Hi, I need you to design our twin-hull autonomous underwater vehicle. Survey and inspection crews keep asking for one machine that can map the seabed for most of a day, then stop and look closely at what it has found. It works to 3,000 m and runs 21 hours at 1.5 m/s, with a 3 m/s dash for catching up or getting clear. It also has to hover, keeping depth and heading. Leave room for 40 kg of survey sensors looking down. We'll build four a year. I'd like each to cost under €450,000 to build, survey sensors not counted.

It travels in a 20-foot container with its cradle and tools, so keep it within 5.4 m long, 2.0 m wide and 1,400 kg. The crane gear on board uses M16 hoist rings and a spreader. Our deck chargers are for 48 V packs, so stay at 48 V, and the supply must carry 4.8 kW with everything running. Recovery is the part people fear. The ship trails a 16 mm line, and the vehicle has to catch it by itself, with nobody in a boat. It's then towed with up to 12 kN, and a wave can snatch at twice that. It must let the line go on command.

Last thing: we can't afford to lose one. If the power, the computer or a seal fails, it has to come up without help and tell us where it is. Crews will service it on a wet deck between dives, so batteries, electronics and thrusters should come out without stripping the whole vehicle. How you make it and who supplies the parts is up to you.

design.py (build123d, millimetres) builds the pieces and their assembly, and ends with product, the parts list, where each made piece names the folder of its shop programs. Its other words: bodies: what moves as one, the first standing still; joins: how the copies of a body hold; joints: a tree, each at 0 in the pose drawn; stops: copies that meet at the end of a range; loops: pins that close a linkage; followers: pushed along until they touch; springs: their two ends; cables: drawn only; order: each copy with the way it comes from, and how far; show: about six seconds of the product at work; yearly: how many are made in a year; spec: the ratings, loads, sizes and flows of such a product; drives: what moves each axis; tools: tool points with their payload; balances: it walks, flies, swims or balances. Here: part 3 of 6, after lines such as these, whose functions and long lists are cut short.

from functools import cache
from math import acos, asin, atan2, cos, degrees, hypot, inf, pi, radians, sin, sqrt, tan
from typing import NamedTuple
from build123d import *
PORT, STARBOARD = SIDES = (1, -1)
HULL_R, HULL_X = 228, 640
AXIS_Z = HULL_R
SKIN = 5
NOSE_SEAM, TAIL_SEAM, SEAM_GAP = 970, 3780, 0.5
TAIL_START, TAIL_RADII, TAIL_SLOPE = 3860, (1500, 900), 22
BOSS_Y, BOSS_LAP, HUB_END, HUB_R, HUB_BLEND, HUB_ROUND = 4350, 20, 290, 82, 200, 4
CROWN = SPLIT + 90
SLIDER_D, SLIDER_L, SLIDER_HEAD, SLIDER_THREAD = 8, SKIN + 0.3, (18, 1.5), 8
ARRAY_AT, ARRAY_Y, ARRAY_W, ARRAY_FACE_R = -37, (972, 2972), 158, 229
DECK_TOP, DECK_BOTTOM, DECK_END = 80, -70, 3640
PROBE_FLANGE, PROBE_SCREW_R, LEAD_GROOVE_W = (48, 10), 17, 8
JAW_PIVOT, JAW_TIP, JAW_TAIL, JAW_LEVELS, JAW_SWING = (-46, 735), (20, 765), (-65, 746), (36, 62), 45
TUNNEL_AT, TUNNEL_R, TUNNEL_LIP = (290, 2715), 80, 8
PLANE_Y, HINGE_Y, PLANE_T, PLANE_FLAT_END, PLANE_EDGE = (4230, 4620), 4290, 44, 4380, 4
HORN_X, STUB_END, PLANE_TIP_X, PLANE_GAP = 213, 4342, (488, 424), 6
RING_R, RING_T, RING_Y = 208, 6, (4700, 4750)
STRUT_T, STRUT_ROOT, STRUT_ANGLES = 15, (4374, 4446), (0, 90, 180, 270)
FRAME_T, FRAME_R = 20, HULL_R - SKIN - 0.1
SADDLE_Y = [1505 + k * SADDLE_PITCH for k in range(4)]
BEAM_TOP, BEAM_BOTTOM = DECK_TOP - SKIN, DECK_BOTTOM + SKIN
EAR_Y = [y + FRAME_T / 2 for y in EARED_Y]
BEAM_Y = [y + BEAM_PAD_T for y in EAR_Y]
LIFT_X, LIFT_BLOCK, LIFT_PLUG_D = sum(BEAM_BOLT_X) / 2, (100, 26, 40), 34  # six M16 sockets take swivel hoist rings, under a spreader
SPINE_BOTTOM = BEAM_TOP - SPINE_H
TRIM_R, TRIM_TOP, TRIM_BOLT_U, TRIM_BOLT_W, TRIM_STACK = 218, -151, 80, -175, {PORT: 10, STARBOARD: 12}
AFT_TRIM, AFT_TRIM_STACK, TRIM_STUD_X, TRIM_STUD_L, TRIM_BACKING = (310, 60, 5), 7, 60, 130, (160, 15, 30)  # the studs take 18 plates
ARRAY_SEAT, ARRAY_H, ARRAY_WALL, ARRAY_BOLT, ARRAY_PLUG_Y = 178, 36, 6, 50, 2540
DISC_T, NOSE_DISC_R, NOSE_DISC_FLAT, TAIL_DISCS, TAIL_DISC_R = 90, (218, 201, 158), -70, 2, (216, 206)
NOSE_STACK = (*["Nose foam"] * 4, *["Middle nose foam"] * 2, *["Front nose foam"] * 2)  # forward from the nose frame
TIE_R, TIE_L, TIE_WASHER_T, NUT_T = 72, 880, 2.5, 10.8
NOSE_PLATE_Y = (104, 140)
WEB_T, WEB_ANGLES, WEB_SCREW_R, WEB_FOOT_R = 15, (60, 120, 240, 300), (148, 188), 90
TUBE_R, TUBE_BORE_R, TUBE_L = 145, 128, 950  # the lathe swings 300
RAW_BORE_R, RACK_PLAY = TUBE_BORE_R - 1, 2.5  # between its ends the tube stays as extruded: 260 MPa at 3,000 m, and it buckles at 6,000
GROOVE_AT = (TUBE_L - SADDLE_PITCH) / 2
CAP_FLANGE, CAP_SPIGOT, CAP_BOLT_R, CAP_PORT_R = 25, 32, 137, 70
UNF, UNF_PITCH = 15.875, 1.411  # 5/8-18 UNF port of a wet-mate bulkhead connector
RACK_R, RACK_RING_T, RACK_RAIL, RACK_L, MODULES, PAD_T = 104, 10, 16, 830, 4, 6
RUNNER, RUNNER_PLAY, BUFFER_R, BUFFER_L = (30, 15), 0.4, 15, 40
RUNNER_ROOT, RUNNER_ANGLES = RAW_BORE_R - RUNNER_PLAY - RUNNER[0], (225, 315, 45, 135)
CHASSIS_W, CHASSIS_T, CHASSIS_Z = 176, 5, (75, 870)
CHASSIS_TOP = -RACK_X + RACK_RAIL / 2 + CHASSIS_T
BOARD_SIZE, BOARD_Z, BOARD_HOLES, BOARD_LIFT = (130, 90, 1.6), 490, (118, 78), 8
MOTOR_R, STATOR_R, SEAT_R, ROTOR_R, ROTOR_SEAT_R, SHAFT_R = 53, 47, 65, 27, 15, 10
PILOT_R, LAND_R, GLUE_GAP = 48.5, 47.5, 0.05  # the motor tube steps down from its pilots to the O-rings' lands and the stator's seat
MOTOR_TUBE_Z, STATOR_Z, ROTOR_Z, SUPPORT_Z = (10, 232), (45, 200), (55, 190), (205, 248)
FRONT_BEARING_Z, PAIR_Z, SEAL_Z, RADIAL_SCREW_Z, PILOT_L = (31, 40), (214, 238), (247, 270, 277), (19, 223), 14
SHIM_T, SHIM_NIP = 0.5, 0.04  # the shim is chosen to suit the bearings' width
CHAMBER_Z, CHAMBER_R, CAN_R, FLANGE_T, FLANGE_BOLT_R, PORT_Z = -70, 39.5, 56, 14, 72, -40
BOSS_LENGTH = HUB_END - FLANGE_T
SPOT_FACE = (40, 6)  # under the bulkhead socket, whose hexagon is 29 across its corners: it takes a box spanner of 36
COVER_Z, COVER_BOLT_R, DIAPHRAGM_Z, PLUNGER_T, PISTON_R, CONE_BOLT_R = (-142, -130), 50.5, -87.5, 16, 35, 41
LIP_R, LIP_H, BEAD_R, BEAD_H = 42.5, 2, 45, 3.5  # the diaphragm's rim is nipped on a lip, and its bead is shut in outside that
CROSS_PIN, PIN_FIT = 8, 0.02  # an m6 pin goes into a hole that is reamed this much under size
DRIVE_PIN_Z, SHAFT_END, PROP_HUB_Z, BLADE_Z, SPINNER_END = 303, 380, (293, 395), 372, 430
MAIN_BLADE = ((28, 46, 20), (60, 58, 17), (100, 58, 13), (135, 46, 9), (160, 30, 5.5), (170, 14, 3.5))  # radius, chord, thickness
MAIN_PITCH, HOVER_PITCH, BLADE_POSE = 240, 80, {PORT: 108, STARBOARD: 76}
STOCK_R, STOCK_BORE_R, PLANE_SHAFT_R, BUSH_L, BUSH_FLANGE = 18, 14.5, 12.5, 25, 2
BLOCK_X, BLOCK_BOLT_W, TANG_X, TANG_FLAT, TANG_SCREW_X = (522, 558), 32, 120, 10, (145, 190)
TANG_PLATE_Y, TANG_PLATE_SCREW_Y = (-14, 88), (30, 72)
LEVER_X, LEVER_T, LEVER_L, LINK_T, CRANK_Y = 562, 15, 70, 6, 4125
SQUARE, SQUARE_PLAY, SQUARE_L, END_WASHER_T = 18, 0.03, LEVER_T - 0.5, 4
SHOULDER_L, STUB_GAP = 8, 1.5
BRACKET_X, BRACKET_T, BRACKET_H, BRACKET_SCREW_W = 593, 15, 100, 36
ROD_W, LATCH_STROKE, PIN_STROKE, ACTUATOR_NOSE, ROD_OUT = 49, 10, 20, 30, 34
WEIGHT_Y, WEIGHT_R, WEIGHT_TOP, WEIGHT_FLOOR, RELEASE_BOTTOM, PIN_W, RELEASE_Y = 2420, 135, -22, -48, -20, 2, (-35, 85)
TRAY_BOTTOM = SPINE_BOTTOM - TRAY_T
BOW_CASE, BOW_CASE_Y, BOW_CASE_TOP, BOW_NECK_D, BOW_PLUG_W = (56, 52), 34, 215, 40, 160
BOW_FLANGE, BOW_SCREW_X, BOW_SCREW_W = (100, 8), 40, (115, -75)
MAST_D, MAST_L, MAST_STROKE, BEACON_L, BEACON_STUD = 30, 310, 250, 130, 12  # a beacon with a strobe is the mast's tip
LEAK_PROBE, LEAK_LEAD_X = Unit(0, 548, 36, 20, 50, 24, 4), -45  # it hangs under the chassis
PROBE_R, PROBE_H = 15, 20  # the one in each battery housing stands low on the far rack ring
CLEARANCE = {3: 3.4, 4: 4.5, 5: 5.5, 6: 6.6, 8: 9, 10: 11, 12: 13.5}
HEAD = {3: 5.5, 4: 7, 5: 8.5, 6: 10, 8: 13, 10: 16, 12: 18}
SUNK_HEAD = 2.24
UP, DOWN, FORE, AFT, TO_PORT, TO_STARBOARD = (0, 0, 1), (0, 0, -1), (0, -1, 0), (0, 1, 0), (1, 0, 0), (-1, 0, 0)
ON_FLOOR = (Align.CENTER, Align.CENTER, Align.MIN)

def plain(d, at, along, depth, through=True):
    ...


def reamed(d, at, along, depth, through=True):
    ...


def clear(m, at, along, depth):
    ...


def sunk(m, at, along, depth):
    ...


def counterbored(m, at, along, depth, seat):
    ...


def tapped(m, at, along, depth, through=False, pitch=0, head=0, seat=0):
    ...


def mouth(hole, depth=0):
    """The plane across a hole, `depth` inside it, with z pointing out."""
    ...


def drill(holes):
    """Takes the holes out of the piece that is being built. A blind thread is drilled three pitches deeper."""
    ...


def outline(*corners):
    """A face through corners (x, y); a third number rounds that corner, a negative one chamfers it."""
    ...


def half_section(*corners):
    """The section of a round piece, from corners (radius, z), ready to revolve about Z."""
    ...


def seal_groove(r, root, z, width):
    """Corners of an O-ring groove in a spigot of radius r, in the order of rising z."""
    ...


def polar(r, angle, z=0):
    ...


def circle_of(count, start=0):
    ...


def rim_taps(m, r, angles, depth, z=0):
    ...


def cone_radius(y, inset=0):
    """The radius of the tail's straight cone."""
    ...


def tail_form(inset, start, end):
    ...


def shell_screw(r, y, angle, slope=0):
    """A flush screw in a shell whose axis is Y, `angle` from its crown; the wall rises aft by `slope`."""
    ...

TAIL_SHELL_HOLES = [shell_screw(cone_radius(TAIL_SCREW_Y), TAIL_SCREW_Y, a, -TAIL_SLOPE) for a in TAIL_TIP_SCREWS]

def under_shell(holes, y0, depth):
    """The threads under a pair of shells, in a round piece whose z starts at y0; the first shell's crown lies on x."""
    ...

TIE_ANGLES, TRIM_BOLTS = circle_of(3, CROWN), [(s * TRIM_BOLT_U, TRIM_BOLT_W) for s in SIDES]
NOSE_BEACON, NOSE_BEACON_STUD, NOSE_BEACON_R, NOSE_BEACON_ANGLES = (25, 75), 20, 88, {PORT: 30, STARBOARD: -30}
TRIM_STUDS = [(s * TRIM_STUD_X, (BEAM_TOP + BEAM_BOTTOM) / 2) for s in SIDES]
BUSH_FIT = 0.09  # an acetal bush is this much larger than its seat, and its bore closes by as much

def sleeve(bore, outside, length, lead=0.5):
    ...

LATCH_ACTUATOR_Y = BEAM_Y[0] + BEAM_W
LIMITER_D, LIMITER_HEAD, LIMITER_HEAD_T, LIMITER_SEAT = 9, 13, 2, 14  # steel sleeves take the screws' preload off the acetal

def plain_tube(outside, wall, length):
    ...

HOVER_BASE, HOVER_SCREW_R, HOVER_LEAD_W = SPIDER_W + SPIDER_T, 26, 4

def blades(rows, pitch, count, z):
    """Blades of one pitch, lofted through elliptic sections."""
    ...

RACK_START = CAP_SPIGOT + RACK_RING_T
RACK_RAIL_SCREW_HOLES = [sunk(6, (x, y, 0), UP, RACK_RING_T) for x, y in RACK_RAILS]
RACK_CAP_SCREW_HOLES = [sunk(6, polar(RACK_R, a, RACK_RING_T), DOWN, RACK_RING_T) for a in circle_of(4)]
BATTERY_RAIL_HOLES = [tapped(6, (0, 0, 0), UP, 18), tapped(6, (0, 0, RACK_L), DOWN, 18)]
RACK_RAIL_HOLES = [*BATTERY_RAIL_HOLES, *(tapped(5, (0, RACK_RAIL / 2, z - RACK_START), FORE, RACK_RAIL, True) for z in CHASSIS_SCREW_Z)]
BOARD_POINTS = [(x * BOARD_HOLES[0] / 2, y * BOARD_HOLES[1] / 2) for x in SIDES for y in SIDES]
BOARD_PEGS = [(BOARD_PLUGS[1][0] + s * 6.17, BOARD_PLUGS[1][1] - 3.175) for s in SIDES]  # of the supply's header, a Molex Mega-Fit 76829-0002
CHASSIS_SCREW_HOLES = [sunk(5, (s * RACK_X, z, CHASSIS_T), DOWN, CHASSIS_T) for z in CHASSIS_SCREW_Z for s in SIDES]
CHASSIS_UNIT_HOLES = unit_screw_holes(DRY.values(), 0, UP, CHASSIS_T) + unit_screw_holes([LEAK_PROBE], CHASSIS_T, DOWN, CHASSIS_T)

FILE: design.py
CHASSIS_HOLES = [*CHASSIS_SCREW_HOLES, *CHASSIS_UNIT_HOLES, plain(12, (LEAK_LEAD_X, LEAK_PROBE.y, CHASSIS_T), DOWN, CHASSIS_T),
                 *(tapped(3, (x, BOARD_Z + y, CHASSIS_T), DOWN, CHASSIS_T, True) for x, y in BOARD_POINTS)]


def make_rack_ring():
    with BuildPart() as ring:
        with BuildSketch():
            Circle(RAW_BORE_R - RACK_PLAY)
            Circle(CAP_PORT_R + 18, mode=Mode.SUBTRACT)
        extrude(amount=RACK_RING_T)
        drill(RACK_RAIL_SCREW_HOLES + RACK_CAP_SCREW_HOLES)
    return ring.part


def make_rack_rail():
    with BuildPart() as rail:
        Box(RACK_RAIL, RACK_RAIL, RACK_L, align=ON_FLOOR)
        drill(RACK_RAIL_HOLES)
    return rail.part


def make_battery_rail():
    """x points out from its screws to the bore."""
    with BuildPart() as rail:
        with Locations((RUNNER_ROOT - RACK_R, 0)):
            Box(*RUNNER, RACK_L, align=(Align.MIN, Align.CENTER, Align.MIN))
        drill(BATTERY_RAIL_HOLES)
    return rail.part


def make_chassis():
    with BuildPart() as chassis:
        with BuildSketch():
            with Locations((0, sum(CHASSIS_Z) / 2)):
                RectangleRounded(CHASSIS_W, CHASSIS_Z[1] - CHASSIS_Z[0], 6)
        extrude(amount=CHASSIS_T)
        drill(CHASSIS_HOLES)
    return chassis.part


def make_stop_mode_board():
    with BuildPart() as board:
        with BuildSketch():
            Rectangle(*BOARD_SIZE[:2])
            with Locations(*BOARD_POINTS):
                Circle(1.6, mode=Mode.SUBTRACT)
            with Locations(*BOARD_PEGS):
                Circle(1.5, mode=Mode.SUBTRACT)
        extrude(amount=BOARD_SIZE[2])
    return board.part


PAD_FITTED = 0.7 * PAD_T
MODULE_L, MODULE_RECESS, MODULE_TOP = (RACK_L - 2 * PAD_FITTED) / MODULES, 20, 95


def module_section():
    with BuildSketch() as section:
        Circle(RAW_BORE_R - RACK_PLAY)
        split(bisect_by=Plane.XZ.offset(-MODULE_TOP))  # the cells lie low, and gas passes over them to the relief valve
        for angle, pad in zip(RUNNER_ANGLES, (0, 0, PAD_FITTED, PAD_FITTED)):  # grooves for the rails
            with PolarLocations(RUNNER_ROOT - pad, 1, angle):
                Rectangle(2 * RUNNER[0], RUNNER[1] + RUNNER_PLAY, align=(Align.MIN, Align.CENTER), mode=Mode.SUBTRACT)
    return section.sketch


def make_rail_pad():
    """EPDM sponge, stuck into a module's groove and squeezed by 30%."""
    with BuildPart() as pad:
        Box(MODULE_L - 2 * PAD_T, RUNNER[1] - 1, PAD_T, align=ON_FLOOR)
    return pad.part


def make_module_pad():
    """EPDM sponge, squeezed by 30%."""
    with BuildPart() as pad:
        extrude(module_section(), amount=PAD_T)
        Hole(CAP_PORT_R + 14)
    return pad.part


def make_battery_module():
    with BuildPart() as module:
        extrude(module_section(), amount=MODULE_L)
        Hole(CAP_PORT_R + 14, MODULE_RECESS)  # room for the plugs
    return module.part


# ---------------------------------------------------------------- tail: z aft from the front face of the boss
WEB_L = BOSS_Y - TAIL_SEAM - FRAME_T
WEB_FOOT_HOLES = [clear(8, (WEB_L - 20, WEB_FOOT_R, 0), TO_PORT, 20)]
WEB_ANODE_HOLES = [tapped(8, (330, 135, WEB_T / 2), DOWN, WEB_T, True)]
BOSS_DOWEL, BOSS_DOWEL_L, WEB_DOWEL_R, BLOCK_DOWEL_W = 6, 16, 110, 14
DOWEL_DEPTH = BOSS_DOWEL_L / 2 + 2
WEB_HOLES = [*(tapped(8, (0, r, 0), TO_PORT, 18) for r in WEB_SCREW_R), *WEB_FOOT_HOLES, *WEB_ANODE_HOLES, reamed(BOSS_DOWEL + 0.03, (WEB_L, WEB_DOWEL_R, 0), TO_STARBOARD, DOWEL_DEPTH, False)]
STRUT_SCREW_RUNS, STRUT_SEAT = (22, 56), 18
STRUT_ORIGIN = Vector(STRUT_ROOT[0], cone_radius(STRUT_ROOT[0]))
STRUT_HOLES = [counterbored(6, (s, top, 0), FORE, top, top - STRUT_SEAT) for s, top in zip(STRUT_SCREW_RUNS, (55, 72))]
BLOCK_BOLT_U = sum(BLOCK_X) / 2 - HULL_X
BOSS_DOWELS = [*(polar(WEB_DOWEL_R, a) for a in WEB_ANGLES), *((BLOCK_BOLT_U, s * BLOCK_DOWEL_W, 0) for s in SIDES)]
FLANGE_ANGLES = circle_of(6, 30)
BOSS_HOLES = [*(tapped(8, polar(WEB_FOOT_R, a), UP, 18) for a in WEB_ANGLES), *(tapped(6, polar(FLANGE_BOLT_R, a, BOSS_LENGTH), DOWN, 16) for a in FLANGE_ANGLES),
              *(reamed(BOSS_DOWEL - PIN_FIT, at, UP, DOWEL_DEPTH, False) for at in BOSS_DOWELS),
              *(tapped(10, (BLOCK_BOLT_U, s * BLOCK_BOLT_W, 0), UP, 23) for s in SIDES), *under_shell(TAIL_SHELL_HOLES, BOSS_Y, 13),
              *(tapped(6, polar(STRUT_ORIGIN.Y - s * sin(radians(TAIL_SLOPE)), a, STRUT_ROOT[0] - BOSS_Y + s * cos(radians(TAIL_SLOPE))),
                       polar(-cos(radians(TAIL_SLOPE)), a, -sin(radians(TAIL_SLOPE))), 14) for a in STRUT_ANGLES for s in STRUT_SCREW_RUNS)]
BOSS_STEP = BOSS_LAP + 0.3


def make_tail_web():
    """x aft from the tail frame, y out from the hull's axis."""
    with BuildPart() as web:
        extrude(outline((0, 132), (WEB_L - 110, WEB_FOOT_R + 11, 100), (WEB_L - 20, WEB_FOOT_R + 11, 2), (WEB_L - 20, WEB_FOOT_R - 10, 2), (WEB_L, WEB_FOOT_R - 10),
                        (WEB_L, 126), (WEB_L - 110, 146, 100), (0, 204)), amount=WEB_T / 2, both=True)
        drill(WEB_HOLES)
    return web.part


def make_tail_boss():
    hub_start = (cone_radius(BOSS_Y) - HUB_R) / tan(radians(TAIL_SLOPE))
    with BuildPart() as boss:  # the thruster slides in from aft, in a bore of 130 H8
        revolve(half_section((SEAT_R, 0, -1), (cone_radius(BOSS_Y, SKIN + 0.1), 0), (cone_radius(BOSS_Y + BOSS_STEP, SKIN + 0.1), BOSS_STEP), (cone_radius(BOSS_Y + BOSS_STEP), BOSS_STEP),
                             (HUB_R, hub_start, HUB_BLEND), (HUB_R, BOSS_LENGTH, -0.3), (SEAT_R, BOSS_LENGTH, -1)), Axis.Z)
        drill(BOSS_HOLES)
    return boss.part


def make_guard_strut():
    """Drawn by y and radius, then laid with its root along x."""
    inner, outer, end = RING_R - RING_T - 0.3, RING_R + 0.1, RING_Y[1] + 12
    blade = outline(*((y, cone_radius(y)) for y in STRUT_ROOT), (4550, 124, 300), (4700, 185, 100), (end, 191, 4), (end, inner), (RING_Y[0], inner), (RING_Y[0], outer),
                    (end, outer), (end, 216, 4), (4680, 217, 60), (STRUT_ROOT[0] + 14, 153, 25))
    with BuildPart() as strut:
        extrude(Rot(0, 0, TAIL_SLOPE) * Pos(-STRUT_ORIGIN) * blade, amount=STRUT_T / 2, both=True)
        drill(STRUT_HOLES)
    return strut.part


def make_guard_ring():
    return plain_tube(2 * RING_R, RING_T, RING_Y[1] - RING_Y[0])


# ---------------------------------------------------------------- main thruster
SLIP, CONE_SPIGOT_R, SEAL_W, SEAL_DEPTH = 0.03, 31, 3.4, 2  # grooves for 2.5 O-rings
CAP_GROOVE_Z, SUPPORT_GROOVE_Z, CONE_GROOVE_Z = 30, SUPPORT_Z[0] + 4, PAIR_Z[1] + 3
RADIAL_ANGLES, COVER_ANGLES, STATOR_LEAD_R = circle_of(4, 45), circle_of(6, 30), 31.5
FLANGE_BOLT_HOLES = [counterbored(6, polar(FLANGE_BOLT_R, a, HUB_END), DOWN, FLANGE_T, 7) for a in FLANGE_ANGLES]
CONNECTOR_PORT = [tapped(UNF, (CAN_R, 0, PORT_Z), TO_STARBOARD, CAN_R - CHAMBER_R, True, UNF_PITCH, *SPOT_FACE)]
OIL_PORTS = [tapped(10, polar(CAN_R, a, PORT_Z), polar(-1, a), CAN_R - CHAMBER_R, True, 1) for a in (90, 270)]
END_CAP_HOLES = [*OIL_PORTS, *rim_taps(5, PILOT_R - SLIP, RADIAL_ANGLES, 10, RADIAL_SCREW_Z[0]), *(tapped(4, polar(COVER_BOLT_R, a, CHAMBER_Z), UP, 10) for a in COVER_ANGLES),
                 *(plain(12, polar(STATOR_LEAD_R, a, FRONT_BEARING_Z[1]), DOWN, 28) for a in (0, 180)),
                 *(plain(5, polar((CAN_R + SEAT_R) / 2, a, MOTOR_TUBE_Z[0]), DOWN, MOTOR_TUBE_Z[0]) for a in circle_of(8))]  # the last flood the boss, which cools the motor
MOTOR_TUBE_HOLES = [sunk(5, polar(MOTOR_R, a, z), polar(-1, a), MOTOR_R - PILOT_R) for z in RADIAL_SCREW_Z for a in RADIAL_ANGLES]
SUPPORT_HOLES = [*rim_taps(5, PILOT_R - SLIP, RADIAL_ANGLES, 10, RADIAL_SCREW_Z[1]), *(tapped(5, polar(CONE_BOLT_R, a, SUPPORT_Z[1]), DOWN, 11) for a in circle_of(4))]
CONE_HOLES = [counterbored(5, polar(CONE_BOLT_R, a, HUB_END), DOWN, HUB_END - SUPPORT_Z[1], 26) for a in circle_of(4)]
COVER_SCREW_HOLES = [clear(4, polar(COVER_BOLT_R, a, CHAMBER_Z - 8), UP, 8) for a in COVER_ANGLES]
COVER_HOLES = [*COVER_SCREW_HOLES, *(plain(5, polar(12.5, a, COVER_Z[0]), UP, COVER_Z[1] - COVER_Z[0]) for a in circle_of(3))]
SHAFT_END_HOLES = [tapped(8, (0, 0, SHAFT_END), DOWN, 18)]
SHAFT_PIN_HOLES = [reamed(CROSS_PIN - PIN_FIT, (SHAFT_R, 0, DRIVE_PIN_Z), TO_STARBOARD, 2 * SHAFT_R)]
SPINNER_SEAT, PLUNGER_R, PLUNGER_TIP = SPINNER_END - 20, 6.9, COVER_Z[0] - 14
NUT_THREAD = (PAIR_Z[1], SEAL_Z[0])  # M25 x 1.5
COMPENSATOR_SPRING = dict(wire=2.5, outer=42, active_coils=3.5, free_length=55, fitted_length=DIAPHRAGM_Z - PLUNGER_T - COVER_Z[1])


def make_thruster_end_cap():
    (front, back), tube, steady, pilot, land = FRONT_BEARING_Z, MOTOR_TUBE_Z[0], SEAT_R - 0.1, PILOT_R - SLIP, LAND_R - SLIP
    with BuildPart() as cap:  # oil chamber, a collar that steadies it in the boss, and the seat 32 H7 in which the 6002 bearing floats
        revolve(half_section((CHAMBER_R, CHAMBER_Z - LIP_H, -0.3), (LIP_R, CHAMBER_Z - LIP_H, -0.3), (LIP_R, CHAMBER_Z), (CAN_R, CHAMBER_Z, -0.5), (CAN_R, 0), (steady, 0, -1), (steady, tube, -0.5),
                             (pilot, tube), (pilot, tube + PILOT_L - 0.5, -0.5), (land, tube + PILOT_L - 0.5), *seal_groove(land, LAND_R - SEAL_DEPTH, CAP_GROOVE_Z, SEAL_W),
                             (land, back, -1), (16.01, back, -0.5), (16.01, front - 1), (13.5, front - 1), (13.5, 12), (CHAMBER_R, 12)), Axis.Z)
        drill(END_CAP_HOLES + CONNECTOR_PORT)
    return cap.part


def make_motor_tube():
    (front, back), seat, ramp = MOTOR_TUBE_Z, STATOR_R + GLUE_GAP, 4
    with BuildPart() as tube:  # the O-rings pass the screw holes free, and are squeezed only on the ramps; the stator is bonded against the rib
        revolve(half_section((PILOT_R, front, -0.5), (MOTOR_R, front, -0.3), (MOTOR_R, back, -0.3), (PILOT_R, back, -0.5), (PILOT_R, back - PILOT_L), (LAND_R, back - PILOT_L - ramp),
                             (LAND_R, STATOR_Z[1] + 4), (STATOR_R - 1, STATOR_Z[1] + 4), (STATOR_R - 1, STATOR_Z[1]), (seat, STATOR_Z[1]), (seat, STATOR_Z[0]), (LAND_R, STATOR_Z[0] - ramp),
                             (LAND_R, front + PILOT_L + ramp), (PILOT_R, front + PILOT_L)), Axis.Z)
        drill(MOTOR_TUBE_HOLES)
    return tube.part


def make_bearing_support():
    (front, back), (first, last), tube, pilot, land = SUPPORT_Z, PAIR_Z, MOTOR_TUBE_Z[1], PILOT_R - SLIP, LAND_R - SLIP
    with BuildPart() as support:  # seat 47 H7 for the 7005 pair
        revolve(half_section((20.5, front), (land, front, -1), *seal_groove(land, LAND_R - SEAL_DEPTH, SUPPORT_GROOVE_Z, SEAL_W), (land, tube - PILOT_L + 0.5), (pilot, tube - PILOT_L + 0.5, -0.5),
                             (pilot, tube), (MOTOR_R, tube), (MOTOR_R, back, -0.3), (CONE_SPIGOT_R, back, -1), (CONE_SPIGOT_R, last - 0.5), (23.5, last - 0.5, -0.5), (23.5, first), (20.5, first)), Axis.Z)
        drill(SUPPORT_HOLES)
    return support.part


def make_output_cone():
    spigot, nose, pilot = CONE_SPIGOT_R - SLIP, PAIR_Z[1] + SHIM_T, SEAT_R - SLIP
    with BuildPart() as cone:  # its spigot clamps the outer rings through the shim; seat 35 for the mechanical seal; its flange ends the boss
        revolve(half_section((20.5, nose), (spigot, nose, -0.8), *seal_groove(spigot, CONE_SPIGOT_R - SEAL_DEPTH, CONE_GROOVE_Z, SEAL_W), (spigot, SUPPORT_Z[1]),
                             (MOTOR_R, SUPPORT_Z[1], -0.3), (MOTOR_R, BOSS_LENGTH - 10), (pilot, BOSS_LENGTH - 10, -1), (pilot, BOSS_LENGTH), (HUB_R, BOSS_LENGTH, -0.3),
                             (HUB_R, HUB_END, HUB_ROUND), (13, HUB_END, -0.5), (13, SEAL_Z[2]), (17.5, SEAL_Z[2]), (17.5, SEAL_Z[1], -0.8), (20.5, SEAL_Z[1])), Axis.Z)
        drill(CONE_HOLES + FLANGE_BOLT_HOLES)
    return cone.part


def make_wet_bush():
    return sleeve(2 * SHAFT_R + BUSH_FIT + 0.2, 26 + BUSH_FIT, 12)


def make_propeller_shaft():
    (front, back), first, (thread, end) = FRONT_BEARING_Z, PAIR_Z[0], NUT_THREAD
    small, large, seat = 15.01 / 2, 25.01 / 2, ROTOR_SEAT_R - GLUE_GAP  # bearing journals, k5, and the seat on which the rotor is bonded
    with BuildPart() as shaft:
        revolve(half_section((0, front), (small, front, -0.5), (small, back), (9.5, back), (9.5, back + 6), (seat, back + 6, -1), (seat, ROTOR_Z[1]), (17, ROTOR_Z[1]),
                             (17, ROTOR_Z[1] + 6, -0.5), (ROTOR_SEAT_R, ROTOR_Z[1] + 6), (ROTOR_SEAT_R, first, -0.3), (large, first), *seal_groove(large, 11.3, thread - 3, 3),
                             (large, end, -1), (SHAFT_R, end), (SHAFT_R, SHAFT_END, -1), (0, SHAFT_END)), Axis.Z)
        drill(SHAFT_END_HOLES + SHAFT_PIN_HOLES)
    return shaft.part


def make_compensator_cover():
    (tip, floor), recess = COVER_Z, BEAD_R + 0.8
    with BuildPart() as cover:
        revolve(half_section((PLUNGER_R + 0.1, tip), (18, tip), (44, floor - 3, 10), (44, CHAMBER_Z - 8), (CAN_R, CHAMBER_Z - 8, -0.5), (CAN_R, CHAMBER_Z), (recess, CHAMBER_Z),
                             (recess, CHAMBER_Z - BEAD_H), (CHAMBER_R, CHAMBER_Z - BEAD_H, -0.5), (CHAMBER_R, floor + 2), (CHAMBER_R - 2, floor), (PLUNGER_R + 0.1, floor)), Axis.Z)
        drill(COVER_HOLES)
    return cover.part


def make_plunger():
    back = DIAPHRAGM_Z - PLUNGER_T
    with BuildPart() as plunger:  # it goes 20 aft as the oil shrinks (87 cm3) and 10 forward as it warms; its stem shows the oil's level
        revolve(half_section((0, PLUNGER_TIP), (PLUNGER_R, PLUNGER_TIP, -1), (PLUNGER_R, back - 4), (18, back - 4, -0.5), (18, back), (PISTON_R, back, -0.5), (PISTON_R, DIAPHRAGM_Z, 2),
                             (0, DIAPHRAGM_Z)), Axis.Z)
    return plunger.part


def make_compensator_spring():
    return plain_tube(COMPENSATOR_SPRING["outer"], COMPENSATOR_SPRING["wire"], COMPENSATOR_SPRING["fitted_length"])


def make_diaphragm():
    """It rolls between plunger and cover. Rim and bead are drawn free: the cover squeezes both by a sixth."""
    wall, fold, inner, outer = 1, DIAPHRAGM_Z - 8, PISTON_R + 0.05, CHAMBER_R - 0.05
    floor, lip, bead = CHAMBER_Z - BEAD_H - 0.15, CHAMBER_Z - LIP_H + 0.15, CHAMBER_Z + 0.55
    with BuildPart() as diaphragm:
        revolve(half_section((0, DIAPHRAGM_Z), (inner, DIAPHRAGM_Z, 2), (inner, fold, 2.1), (outer, fold, 2.1), (outer, floor), (BEAD_R, floor), (BEAD_R, bead, 0.8), (LIP_R + 0.2, bead, 0.8),
                             (LIP_R + 0.2, lip), (outer - wall, lip, 1), (outer - wall, fold + wall, 1.1), (inner + wall, fold + wall, 1.1), (inner + wall, DIAPHRAGM_Z + wall, 3),
                             (0, DIAPHRAGM_Z + wall)), Axis.Z)
    return diaphragm.part


def main_propeller(side):
    front, back = PROP_HUB_Z
    with BuildPart() as propeller:
        revolve(half_section((0, front), (46, front, 2), (42, front + 50, 200), (33, back), (0, back)), Axis.Z)
        add(blades(MAIN_BLADE, MAIN_PITCH, 3, BLADE_Z))
        with Locations((0, 0, front)):
            Hole(SHAFT_R + 0.1)
            Box(42, CROSS_PIN + 0.3, 2 * (DRIVE_PIN_Z + CROSS_PIN / 2 - front), mode=Mode.SUBTRACT)  # slot for the drive pin
        if side == STARBOARD:
            mirror(about=Plane.XZ, mode=Mode.REPLACE)
    return propeller.part


def make_port_propeller():
    return main_propeller(PORT)


def make_starboard_propeller():
    return main_propeller(STARBOARD)


def make_spinner():
    base = PROP_HUB_Z[1]
    with BuildPart() as spinner:  # its spigot seats on the shaft, so that the screw doesn't crush the hub
        revolve(half_section((4.5, SHAFT_END), (SHAFT_R, SHAFT_END, -1), (SHAFT_R, base), (33, base), (28, base + 20, 30), (12, SPINNER_END), (7.5, SPINNER_END), (7.5, SPINNER_SEAT), (4.5, SPINNER_SEAT)), Axis.Z)
    return spinner.part


# ---------------------------------------------------------------- stern plane: x as in the product, y from the hinge line
PLANE_FRONT, PLANE_BACK = (y - HINGE_Y for y in PLANE_Y)
PLANE_STEP = STUB_END + PLANE_GAP - HINGE_Y
STUB_X = HORN_X + BUSH_FLANGE + 0.2
TANG_MIDDLE, SLOT_ROOF = sum(TANG_SCREW_X) / 2, PLANE_SHAFT_R + 0.2
PLANE_HOLES = [tapped(8, (s * x, y, -TANG_FLAT), UP, 21) for s in SIDES for x in TANG_SCREW_X for y in TANG_PLATE_SCREW_Y]
TANG_PLATE_HOLES = [sunk(8, (x - TANG_MIDDLE, y, -PLANE_T / 2), UP, PLANE_T / 2 - TANG_FLAT) for y in (0, *TANG_PLATE_SCREW_Y) for x in TANG_SCREW_X]
SHAFT_OUTER_X, LEVER_FACE_X = LEVER_X + SQUARE_L, LEVER_X + LEVER_T
PLANE_SHAFT_HOLES = [*(tapped(8, (0, -TANG_FLAT, x), AFT, PLANE_SHAFT_R + TANG_FLAT, True) for x in TANG_SCREW_X), tapped(6, (0, 0, SHAFT_OUTER_X), DOWN, 15)]


def round_a_square():
    """What is milled off a shaft's end to take a lever."""
    with BuildSketch() as waste:
        Circle(2 * PLANE_SHAFT_R)
        Rectangle(SQUARE - SQUARE_PLAY, SQUARE - SQUARE_PLAY, mode=Mode.SUBTRACT)
    return waste.sketch


def foil():
    """The section of plane and stubs, in y and z."""
    half = PLANE_T / 2
    with BuildSketch() as section:
        Ellipse(-PLANE_FRONT, half)
        split(bisect_by=Plane.YZ, keep=Keep.BOTTOM)
        flat = PLANE_FLAT_END - HINGE_Y
        add(outline((0, -half), (flat, -half, 400), (PLANE_BACK, -PLANE_EDGE / 2), (PLANE_BACK, PLANE_EDGE / 2), (flat, half, 400), (0, half)))
    return section.sketch


def plane_plan():
    port = ((HORN_X, PLANE_FRONT - 1), (HORN_X, PLANE_STEP, 6.5), (PLANE_TIP_X[0], PLANE_STEP, 6), (PLANE_TIP_X[1], PLANE_BACK + 1))
    return outline(*port, *((-c[0], *c[1:]) for c in reversed(port)))

def tang_slots():
    with BuildSketch() as slots:
        with Locations(*((s * HORN_X, 0) for s in SIDES)):
            SlotCenterToCenter(2 * (HORN_X - TANG_X + 1), 2 * PLANE_SHAFT_R + 0.4)
    return slots.sketch


def tang_plate_plan(grow=0):
    """About the middle of a tang's two screws."""
    with BuildSketch() as plan:
        with Locations((0, sum(TANG_PLATE_Y) / 2)):
            RectangleRounded(2 * (HORN_X - TANG_MIDDLE + grow), TANG_PLATE_Y[1] - TANG_PLATE_Y[0] + 2 * grow, 6 + grow)
    return plan.sketch


def tang_pockets():
    with BuildSketch() as pockets:
        with Locations(*((s * TANG_MIDDLE, 0) for s in SIDES)):
            add(tang_plate_plan(0.5))
    return pockets.sketch


def make_tang_plate():
    """It lies flush in the plane's underside, and spreads the shaft's torque over the plastic."""
    with BuildPart() as plate:
        extrude(Pos(0, 0, -PLANE_T / 2) * tang_plate_plan(), amount=PLANE_T / 2 - TANG_FLAT, dir=UP)
        drill(TANG_PLATE_HOLES)
    return plate.part


def make_stern_plane():
    with BuildPart() as plane:
        extrude(Plane.YZ * foil(), amount=HULL_X, both=True)
        extrude(plane_plan(), amount=PLANE_T, both=True, mode=Mode.INTERSECT)
        extrude(Pos(0, 0, SLOT_ROOF) * tang_slots(), amount=PLANE_T, dir=DOWN, mode=Mode.SUBTRACT)
        extrude(Pos(0, 0, -TANG_FLAT) * tang_pockets(), amount=PLANE_T, dir=DOWN, mode=Mode.SUBTRACT)
        drill(PLANE_HOLES)
    return plane.part


def make_stub():
    with BuildPart() as stub:
        extrude(Plane.YZ.offset(STUB_X) * foil(), amount=BLOCK_X[0] - STUB_X, dir=TO_PORT)
        split(bisect_by=Plane.XZ.offset(HINGE_Y - STUB_END))
        add(Pos(HULL_X, -HINGE_Y, 0) * tail_form(-STUB_GAP, TAIL_SEAM, BOSS_Y + BOSS_LAP), mode=Mode.SUBTRACT)
        with Locations(Plane.YZ):
            Hole(STOCK_R + 0.15, HULL_X)
    return stub.part


def make_stock_tube():
    """z is the product's x. Both ends are bored for a bush."""
    inner, outer, bore = STUB_X, BLOCK_X[1], STOCK_BORE_R
    with BuildPart() as tube:
        revolve(half_section((bore, inner, -0.5), (STOCK_R, inner, -0.5), (STOCK_R, outer, -1), (bore, outer, -0.5), (bore, outer - BUSH_L - 1), (bore - 0.5, outer - BUSH_L - 2),
                             (bore - 0.5, inner + BUSH_L + 2), (bore, inner + BUSH_L + 1)), Axis.Z)
    return tube.part


def make_plane_bush():
    bore, outside = PLANE_SHAFT_R + (BUSH_FIT + 0.12) / 2, STOCK_BORE_R + BUSH_FIT / 2
    with BuildPart() as bush:
        revolve(half_section((bore, -BUSH_FLANGE, -0.4), (STOCK_R - 1, -BUSH_FLANGE), (STOCK_R - 1, 0), (outside, 0), (outside, BUSH_L, -0.6), (bore, BUSH_L, -0.4)), Axis.Z)
    return bush.part


def make_plane_shaft():
    """z is the product's x, y is up."""
    r = PLANE_SHAFT_R
    with BuildPart() as shaft:
        revolve(half_section((0, TANG_X), (r, TANG_X, -1), (r, SHAFT_OUTER_X, -1), (0, SHAFT_OUTER_X)), Axis.Z)
        with Locations((0, -TANG_FLAT, 0)):
            Box(3 * r, r, HORN_X + 0.2, align=(Align.CENTER, Align.MAX, Align.MIN), mode=Mode.SUBTRACT)
        extrude(Pos(0, 0, LEVER_X) * round_a_square(), amount=SQUARE_L, mode=Mode.SUBTRACT)
        drill(PLANE_SHAFT_HOLES)
    return shaft.part


# Block, lever, link and bracket are plates across the hinge line: x aft from their axis, y up, z across
BLOCK_T, BLOCK_L, BLOCK_R, BLOCK_H = BLOCK_X[1] - BLOCK_X[0], BOSS_Y - HINGE_Y, 30, 90
BLOCK_BOLT_HOLES = [clear(10, (-BLOCK_R, s * BLOCK_BOLT_W, 0), TO_PORT, BLOCK_L + BLOCK_R) for s in SIDES]
BLOCK_HOLES = [*BLOCK_BOLT_HOLES, tapped(8, (-BLOCK_R, 0, 0), TO_PORT, BLOCK_R - STOCK_R, True),
               *(reamed(BOSS_DOWEL + 0.03, (BLOCK_L, s * BLOCK_DOWEL_W, 0), TO_STARBOARD, DOWEL_DEPTH, False) for s in SIDES)]
BLOCK_BORE = 2 * STOCK_R + 0.06
LEVER_HUB_R, LINK_L = 20, HINGE_Y - CRANK_Y
LEVER_HOLES = [plain(SQUARE, (0, 0, LEVER_T), DOWN, LEVER_T), tapped(6, (0, LEVER_L, LEVER_T), DOWN, LEVER_T, True)]  # the first is broached square
LINK_HOLES = [reamed(8.05, (x, 0, LINK_T), DOWN, LINK_T) for x in (0, LINK_L)]
BRACKET_ROOT, ACTUATOR_SCREW_R = TAIL_SEAM + FRAME_T - CRANK_Y, 38
ACTUATOR_SCREW_HOLES = [sunk(6, polar(ACTUATOR_SCREW_R, a), UP, BRACKET_T) for a in circle_of(6)]
BRACKET_HOLES = [*ACTUATOR_SCREW_HOLES, *(tapped(8, (BRACKET_ROOT, s * BRACKET_SCREW_W, BRACKET_T / 2), TO_PORT, 18) for s in SIDES)]
PLANE_ACTUATOR_HOLES = [tapped(6, polar(ACTUATOR_SCREW_R, a), UP, 13) for a in circle_of(6)]


def make_stock_block():
    with BuildPart() as block:
        with Locations((-BLOCK_R, 0)):
            Box(BLOCK_R + BLOCK_L, BLOCK_H, BLOCK_T, align=(Align.MIN, Align.CENTER, Align.CENTER))
        Hole(BLOCK_BORE / 2)
        chamfer(block.edges().filter_by(GeomType.CIRCLE), 0.5)
        drill(BLOCK_HOLES)
    return block.part


def lever_blank():
    with BuildPart() as lever:
        with BuildSketch():
            Circle(LEVER_HUB_R)
            with Locations((0, LEVER_L / 2)):
                SlotCenterToCenter(LEVER_L, 20, rotation=90)
        extrude(amount=LEVER_T)
    return lever.part


def make_lever():
    with BuildPart() as lever:
        add(lever_blank())
        Box(SQUARE, SQUARE, LEVER_T, align=ON_FLOOR, mode=Mode.SUBTRACT)
        drill(LEVER_HOLES[1:])
    return lever.part


def make_link():
    with BuildPart() as link:
        with BuildSketch():
            with Locations((LINK_L / 2, 0)):
                SlotCenterToCenter(LINK_L, 20)
        extrude(amount=LINK_T)
        drill(LINK_HOLES)
    return link.part


def make_actuator_bracket():
    half = BRACKET_H / 2
    with BuildPart() as bracket:
        with BuildSketch():
            add(outline((BRACKET_ROOT, half), (half, half, 30), (half, -half, 30), (BRACKET_ROOT, -half)))
            Circle(20.2, mode=Mode.SUBTRACT)
        extrude(amount=BRACKET_T)
        drill(BRACKET_HOLES)
    return bracket.part


# ---------------------------------------------------------------- bought parts
def round_part(*corners, holes=()):
    with BuildPart() as part:
        revolve(half_section(*corners), Axis.Z)
        if holes:
            drill(holes)
    return part.part


def ring(bore, outside, front, back):
    return round_part((bore / 2, front), (outside / 2, front), (outside / 2, back), (bore / 2, back))


def socket_screw(corners, top, key, depth):
    with BuildPart() as screw:
        revolve(half_section(*corners), Axis.Z)
        with BuildSketch(Plane.XY.offset(top)):
            RegularPolygon(key / 2, 6, major_radius=False)
        extrude(amount=-depth, mode=Mode.SUBTRACT)
    return screw.part


@cache
def cap_screw(m, length):
    return socket_screw(((0, -length), (m / 2, -length, -0.4), (m / 2, 0), (HEAD[m] / 2, 0), (HEAD[m] / 2, m, -m / 10), (0, m)), m, 0.8 * m, 0.55 * m)


@cache
def flush_screw(m, length):
    head = SUNK_HEAD * m / 2
    return socket_screw(((0, -length), (m / 2, -length, -0.4), (m / 2, m / 2 - head), (head, 0), (0, 0)), 0, 0.63 * m, 0.42 * m)


def set_screw(m, length):
    return socket_screw(((0, -length), (m / 2, -length, -0.6), (m / 2, 0), (0, 0)), 0, m / 2, 0.4 * m)


def make_shoulder_screw():
    return socket_screw(((0, -11), (3, -11, -0.4), (3, 0), (4, 0), (4, SHOULDER_L), (6.5, SHOULDER_L), (6.5, SHOULDER_L + 5.5, -0.5), (0, SHOULDER_L + 5.5)), SHOULDER_L + 5.5, 4, 3)


def make_sliding_screw():
    (head, high), r = SLIDER_HEAD, SLIDER_D / 2
    top = SLIDER_L + high
    return socket_screw(((0, -SLIDER_THREAD), (3, -SLIDER_THREAD, -0.4), (3, 0), (r, 0), (r, SLIDER_L), (head / 2, SLIDER_L), (head / 2, top, 1.2), (0, top)), top, 4, 3)


def make_lifting_plug():
    return socket_screw(((0, -20), (8, -20, -1), (8, 0), (LIFT_PLUG_D / 2, 0), (LIFT_PLUG_D / 2, SKIN, -0.5), (0, SKIN)), SKIN, 6, 4)


END_WASHER_HOLES = [sunk(6, (0, 0, END_WASHER_T), DOWN, END_WASHER_T)]


def make_end_washer():
    return round_part((0, 0), (16, 0), (16, END_WASHER_T, -0.5), (0, END_WASHER_T), holes=END_WASHER_HOLES)


def dowel(d, length):
    return round_part((0, 0), (d / 2, 0, -d / 10), (d / 2, length, -d / 10), (0, length))


def threaded_rod(length):
    return round_part((0, -length), (6, -length, -0.6), (6, 0), (0, 0))


def make_tie_nut():
    with BuildPart() as nut:
        with BuildSketch():
            RegularPolygon(9, 6, major_radius=False)
            Circle(6, mode=Mode.SUBTRACT)
        extrude(amount=NUT_T)
    return nut.part


O_RINGS = {"Cap O-ring": (246, 5.3), "Tube O-ring": (90, 2.5), "Cone O-ring": (57, 2.5)}  # stock bore and cord


def o_ring(name, root):
    """As it lies, stretched a little on the root of its groove."""
    cord = O_RINGS[name][1]
    with BuildPart() as seal:
        Torus(root + cord / 2, cord / 2)
    return seal.part


def grommet(hole, bore, length):
    """Slit, to go over a cable. Its flange lies on z = 0, and its body is a little larger than the hole."""
    body, flange = hole / 2 + 0.1, hole / 2 + 2
    return round_part((bore / 2, -length), (body, -length, -0.8), (body, 0), (flange, 0), (flange, 2, 1), (bore / 2, 2, 0.8))


CONNECTOR_L, ELBOW, SOCKET_THREAD = 70, (42, 36), (6, 13)


def bulkhead_socket(stud, top):
    with BuildPart() as socket:
        revolve(half_section((0, -stud), (UNF / 2, -stud), (UNF / 2, 0), (12.5, 0), (12.5, 2), (0, 2)), Axis.Z)
        with BuildSketch(Plane.XY.offset(2)):
            RegularPolygon(12.5, 6, major_radius=False)
        extrude(amount=top - 2)
    return socket.part


def make_connector():
    """A bulkhead socket with its keyed plug and locking sleeve."""
    with BuildPart() as connector:
        add(bulkhead_socket(18, 10))
        revolve(half_section((0, 10), (11, 10), (11, 16), (16, 16), (16, 44, -2), (12, 44), (9, CONNECTOR_L), (0, CONNECTOR_L)), Axis.Z)
    return connector.part


def make_thruster_connector():
    """So low that it passes through the boss with the thruster."""
    start, end = SOCKET_THREAD
    with BuildPart() as connector:
        add(bulkhead_socket(9, start))
        revolve(half_section((0, start), (10, start), (10, end, -0.8), (0, end)), Axis.Z)
    return connector.part


def make_thruster_plug():
    start, end = SOCKET_THREAD
    with BuildPart() as elbow:
        revolve(half_section((0, end + 1), (10, end + 1), (10, start), (14, start), (14, 30), (11, 30), (11, ELBOW[0] + 10, 6), (0, ELBOW[0] + 10)), Axis.Z)
        with Locations(Plane((0, 0, ELBOW[0]), z_dir=TO_PORT)):
            Cylinder(8.5, ELBOW[1], align=ON_FLOOR)
    return elbow.part


def make_relief_valve():
    with BuildPart() as valve:
        add(bulkhead_socket(16, 8))
        revolve(half_section((0, 8), (10, 8), (10, 18, 3), (0, 18)), Axis.Z)
    return valve.part


PROBE_HOLES = [tapped(6, (0, 0, 0), UP, 13)]


def make_battery_leak_probe():
    return round_part((0, 0), (PROBE_R, 0), (PROBE_R, PROBE_H, 2), (0, PROBE_H), holes=PROBE_HOLES)


def make_buffer():
    """The blank cap squeezes it by a tenth."""
    return round_part((0, 0), (BUFFER_R, 0), (BUFFER_R, BUFFER_L, 3), (0, BUFFER_L), holes=PROBE_HOLES)


def make_vacuum_plug():
    return socket_screw(((0, -16), (UNF / 2, -16), (UNF / 2, 0), (12, 0), (12, 8, -1), (0, 8)), 8, 8, 5)


ANODE_T = 15
ANODE_HOLES = [sunk(8, (0, 0, ANODE_T), DOWN, ANODE_T)]


def make_anode():
    return round_part((0, 0), (28, 0), (24, ANODE_T, 3), (0, ANODE_T), holes=ANODE_HOLES)


def unit_holes(unit):
    return [tapped(unit.screw, (s * unit.span / 2, 0, 0), UP, 2 * unit.screw + 1) for s in SIDES]


PLUG_L, PLUG_Z = 18, 24


def plug(unit, k=0):
    """The end of a wet unit's plug, with z pointing out."""
    angle, offset = unit.plugs[k]
    reach = (unit.length if unit.length and angle % 180 else unit.width) / 2 + PLUG_L
    return Rot(0, 0, angle) * Plane((reach, offset, PLUG_Z), z_dir=TO_PORT).location


def wet_unit(unit):
    with BuildPart() as case:
        with BuildSketch():
            RectangleRounded(unit.width, unit.length, 8) if unit.length else Circle(unit.width / 2)
        extrude(amount=unit.height)
        fillet(case.edges().group_by(Axis.Z)[-1], 4)
        with Locations(*(plug(unit, k) for k in range(len(unit.plugs)))):
            Cylinder(8, PLUG_L + 4, align=(Align.CENTER, Align.CENTER, Align.MAX))
        drill(unit_holes(unit))
    return case.part


def dry_unit(unit):
    """Stands on z = 0, with a row of plugs on top."""
    with BuildPart() as case:
        with BuildSketch():
            RectangleRounded(unit.width, unit.length, 3) if unit.length else Circle(unit.width / 2)
        extrude(amount=unit.height - 6)
        with Locations((0, 0, unit.height - 6)):
            Box(0.8 * unit.width, 18, 6, align=ON_FLOOR)
        drill(unit_holes(unit))
    return case.part


BOW_PLUG_U, BOW_NECK_TOP = -BOW_CASE[0] / 2 - PLUG_L, sqrt(HULL_R ** 2 - (BOW_NECK_D / 2) ** 2)


def bow_holes(levels):
    return [clear(6, (s * BOW_SCREW_X, BOW_FLANGE[1], w), FORE, BOW_FLANGE[1]) for s in SIDES for w in levels]


def bow_unit(side, levels):
    """From the hull's axis on the front bulkhead's aft face; its flange has screws at those levels, and its plug points inboard."""
    bottom, top = min(levels) - 15, max(levels) + 15
    with BuildPart() as case:
        with Locations((0, 0, bottom)):
            Box(*BOW_FLANGE, top - bottom, align=(Align.CENTER, Align.MIN, Align.MIN))
        with BuildSketch(Plane.XY.offset(bottom)):
            with Locations((0, BOW_CASE_Y)):
                RectangleRounded(*BOW_CASE, 6)
        extrude(amount=BOW_CASE_TOP - bottom)
        with Locations((0, BOW_CASE_Y, BOW_CASE_TOP)):
            Cylinder(BOW_NECK_D / 2, BOW_NECK_TOP - BOW_CASE_TOP, align=ON_FLOOR)
        with Locations(Plane((side * BOW_PLUG_U, BOW_CASE_Y, BOW_PLUG_W), z_dir=(side, 0, 0))):
            Cylinder(8, PLUG_L + 4, align=ON_FLOOR)
        drill(bow_holes(levels))
    return case.part


def make_main_switch():
    return bow_unit(STARBOARD, BOW_SCREW_W[:1])


def make_mast():
    with BuildPart() as mast:
        add(bow_unit(PORT, BOW_SCREW_W))
        with Locations((0, BOW_CASE_Y, BOW_NECK_TOP)):
            Hole(MAST_D / 2 + 0.05, MAST_L)
    return mast.part


ANTENNA_HOLES = [tapped(12, (0, 0, -BEACON_L), DOWN, BEACON_STUD + 3)]


def make_antenna():
    return round_part((0, -MAST_L), (MAST_D / 2, -MAST_L), (MAST_D / 2, -BEACON_L), (0, -BEACON_L), holes=ANTENNA_HOLES)


def make_surface_beacon():
    return round_part((0, -BEACON_L - BEACON_STUD), (6, -BEACON_L - BEACON_STUD, -1), (6, -BEACON_L), (MAST_D / 2, -BEACON_L), (MAST_D / 2, 0, 2), (0, 0))


def make_nose_beacon():
    r, length = NOSE_BEACON
    return round_part((0, -NOSE_BEACON_STUD), (5, -NOSE_BEACON_STUD, -1), (5, 0), (r, 0), (r, length, 2), (0, length))


ACTUATOR_L, PLANE_ACTUATOR_L, ACTUATOR_PLUG_W, ACTUATOR_PLUG_L, TWIN_PLUG_X = 130, 130, 15, 16, 10


def linear_actuator(r, plugs):
    with BuildPart() as case:
        revolve(half_section((0, -ACTUATOR_L), (r, -ACTUATOR_L, -2), (r, 0, -2), (10, 0), (10, ACTUATOR_NOSE, -1), (5.03, ACTUATOR_NOSE), (5.03, -31), (0, -31)), Axis.Z)
        with Locations(*((x, 0, -ACTUATOR_L - ACTUATOR_PLUG_L) for x in plugs)):
            Cylinder(6, ACTUATOR_PLUG_L, align=ON_FLOOR)
    return case.part


def make_linear_actuator():
    return linear_actuator(17, [0])


def make_release_actuator():
    return linear_actuator(20, [s * TWIN_PLUG_X for s in SIDES])


def make_compression_limiter():
    bore, outside, length = CLEARANCE[6] / 2, LIMITER_D / 2 - SLIP, SPINE_BOTTOM - RELEASE_BOTTOM - LIMITER_SEAT
    return round_part((bore, -length), (outside, -length, -0.3), (outside, 0), (LIMITER_HEAD / 2, 0), (LIMITER_HEAD / 2, LIMITER_HEAD_T), (bore, LIMITER_HEAD_T))


def make_actuator_rod():
    return round_part((0, -30), (5, -30), (5, ROD_OUT), (2.5, ROD_OUT), (2.5, ROD_OUT + 8, -0.4), (0, ROD_OUT + 8))


def make_plane_actuator():
    with BuildPart() as actuator:
        revolve(half_section((12.55, -8), (20, -8, -0.5), (20, 0), (48, 0), (48, 60, -2), (40, 60), (40, PLANE_ACTUATOR_L, 6), (0, PLANE_ACTUATOR_L), (0, 25), (12.55, 25)), Axis.Z)
        with Locations((0, ACTUATOR_PLUG_W, PLANE_ACTUATOR_L)):
            Cylinder(9, PLUG_L, align=ON_FLOOR)  # plug
        drill(PLANE_ACTUATOR_HOLES)
    return actuator.part


OUTPUT_END = LEVER_FACE_X - SQUARE_L - BRACKET_X - BRACKET_T
OUTPUT_HOLES = [tapped(6, (0, 0, OUTPUT_END), UP, 15)]


def make_plane_actuator_output():
    with BuildPart() as output:
        revolve(half_section((0, OUTPUT_END), (PLANE_SHAFT_R, OUTPUT_END, -1), (PLANE_SHAFT_R, 24.9), (0, 24.9)), Axis.Z)
        extrude(Pos(0, 0, OUTPUT_END) * round_a_square(), amount=SQUARE_L, mode=Mode.SUBTRACT)
        drill(OUTPUT_HOLES)
    return output.part


PROBE_SCREW_HOLES = [sunk(5, (s * PROBE_SCREW_R, 0, 0), DOWN, PROBE_FLANGE[1]) for s in SIDES]


def make_probe():
    """Its lead leaves by the flange's rim."""
    r, t = PROBE_FLANGE[0] / 2, PROBE_FLANGE[1]
    return round_part((0, -t), (r, -t, -0.5), (r, 0), (11, 0), (11, 54), (2, 72), (0, 72), holes=PROBE_SCREW_HOLES)


# ---------------------------------------------------------------- where the copies stand
DECK = Pos(0, 0, AXIS_Z)
FLIP = Rot(0, 180, 0)


def stand(x, y, w, z_dir, x_dir=None):
    return Plane((x, y, AXIS_Z + w), x_dir=x_dir, z_dir=z_dir).location


def across(side, y):
    """For a hull frame: x outboard, y up."""
    return stand(side * HULL_X, y, 0, (0, -side, 0), (side, 0, 0))


def axial(side, y=0, angle=0):
    """For a round piece: z aft, x at that angle round the hull."""
    return stand(side * HULL_X, y, 0, AFT, (side * cos(radians(angle)), 0, sin(radians(angle))))


def lengthwise(side, angle, r):
    """For a bar: z aft, y out of the hull."""
    return axial(side, 0, angle) * Rot(0, 0, -90) * Pos(0, r, 0)


def shell(side, angle, y=0):
    """For a shell or foam block: y aft, z out of the hull."""
    return axial(side, y, angle) * Plane((0, 0, 0), x_dir=AFT, z_dir=TO_PORT).location


def fin(side, angle, y):
    """For a web or strut: x aft, y out of the hull."""
    return axial(side, y, angle) * Plane((0, 0, 0), x_dir=UP, z_dir=AFT).location


def seats(places, holes, lift=0):
    """The places of the screws in those holes of each copy."""
    return [place * mouth(h, h.seat - lift).location for place in places for h in holes]


def sliders(shells, y, angles):
    """The places of the shoulder screws on the frame under each shell's slots."""
    return [place * mouth(shell_screw(FRAME_R, y, a)).location for place in shells for a in angles]


def each(places, *moves):
    return [place * move for place in places for move in moves]


def both(place, *args):
    return [place(side, *args) for side in SIDES]


def cap_port(angle):
    return Pos(polar(CAP_PORT_R, angle, -CAP_FLANGE)) * FLIP


def hinge_plate(x, y):
    """For a plate across the hinge line: x aft, y up, z to port."""
    return stand(x, y, 0, TO_PORT, AFT)


BATTERY_Y, ELECTRONICS_Y = SADDLE_Y[1] + GROOVE_AT, SADDLE_Y[2] - GROOVE_AT
BATTERIES = [stand(s * HULL_X, BATTERY_Y, 0, FORE, TO_PORT) for s in SIDES]
ELECTRONICS = [stand(s * HULL_X, ELECTRONICS_Y, 0, AFT, TO_STARBOARD) for s in SIDES]
HOUSINGS = BATTERIES + ELECTRONICS
FAR_CAP = Pos(0, 0, TUBE_L) * FLIP
RACK_RINGS = (Pos(0, 0, CAP_SPIGOT), Pos(0, 0, RACK_START + RACK_L + RACK_RING_T) * FLIP)
CHASSIS = each(ELECTRONICS, Plane((0, CHASSIS_TOP - CHASSIS_T, 0), x_dir=TO_STARBOARD, z_dir=AFT).location)
BOARDS = each(CHASSIS, Pos(0, BOARD_Z, CHASSIS_T + BOARD_LIFT))
THRUSTERS = both(axial, BOSS_Y)
SHAFTS = [axial(s, BOSS_Y, BLADE_POSE[s]) for s in SIDES]
NOSES = both(axial, 0, CROWN)
TUNNELS = [Pos(s * TUNNEL_AT[0], TUNNEL_AT[1], AXIS_Z) for s in SIDES]
HOVER_MOTORS = each(TUNNELS, Pos(0, 0, HOVER_BASE))
WEIGHT = Pos(0, WEIGHT_Y, AXIS_Z)
HINGE = Pos(0, HINGE_Y, AXIS_Z)
HINGE_SHAFTS = [stand(0, HINGE_Y, 0, (s, 0, 0), (0, s, 0)) for s in SIDES]
ACTUATORS = [stand(JAW_TAIL[0], LATCH_ACTUATOR_Y, ROD_W, FORE), stand(0, WEIGHT_Y + RELEASE_Y[1], PIN_W, FORE, TO_PORT)]
ARRAYS = both(lengthwise, ARRAY_AT, ARRAY_SEAT)
BEAMS = [Pos(0, y, AXIS_Z) for y in BEAM_Y]
TRAYS = Pos(0, 0, AXIS_Z + TRAY_BOTTOM)
PANELS, BELLY = Pos(0, 0, AXIS_Z + BEAM_TOP), Pos(0, 0, AXIS_Z + DECK_BOTTOM)
HULLS = [Pos(s * HULL_X, 0, AXIS_Z) for s in SIDES]
NOSE_STACK_Y = NOSE_SEAM - FRAME_T - len(NOSE_STACK) * DISC_T
TIE_SEATS = (Pos(0, 0, NOSE_STACK_Y) * FLIP, Pos(0, 0, NOSE_PLATE_Y[1]), Pos(0, 0, NOSE_PLATE_Y[0]) * FLIP)
TIE_WASHERS = [nose * Pos(polar(TIE_R, a)) * seat for nose in NOSES for seat in TIE_SEATS for a in circle_of(3)]
TRIM_WASHERS = {s: [stand(s * HULL_X + u, NOSE_SEAM - FRAME_T * (TRIM_STACK[s] + 1), w, FORE) for u, w in TRIM_BOLTS] for s in SIDES}
AFT_TRIM_WASHERS = [stand(x, DECK_END + AFT_TRIM_STACK * AFT_TRIM[2], w, AFT) for x, w in TRIM_STUDS]
TANG_PLATES = each([HINGE], *(Pos(s * TANG_MIDDLE, 0, 0) for s in SIDES))
BOW_UNITS = [Pos(s * HULL_X, EAR_Y[0], AXIS_Z) for s in SIDES]
FAR_RINGS = each(BATTERIES, RACK_RINGS[1])
END_WASHERS = [stand(LEVER_X, CRANK_Y, 0, TO_STARBOARD), stand(LEVER_FACE_X, HINGE_Y, 0, TO_PORT), stand(-SHAFT_OUTER_X, HINGE_Y, 0, TO_STARBOARD)]
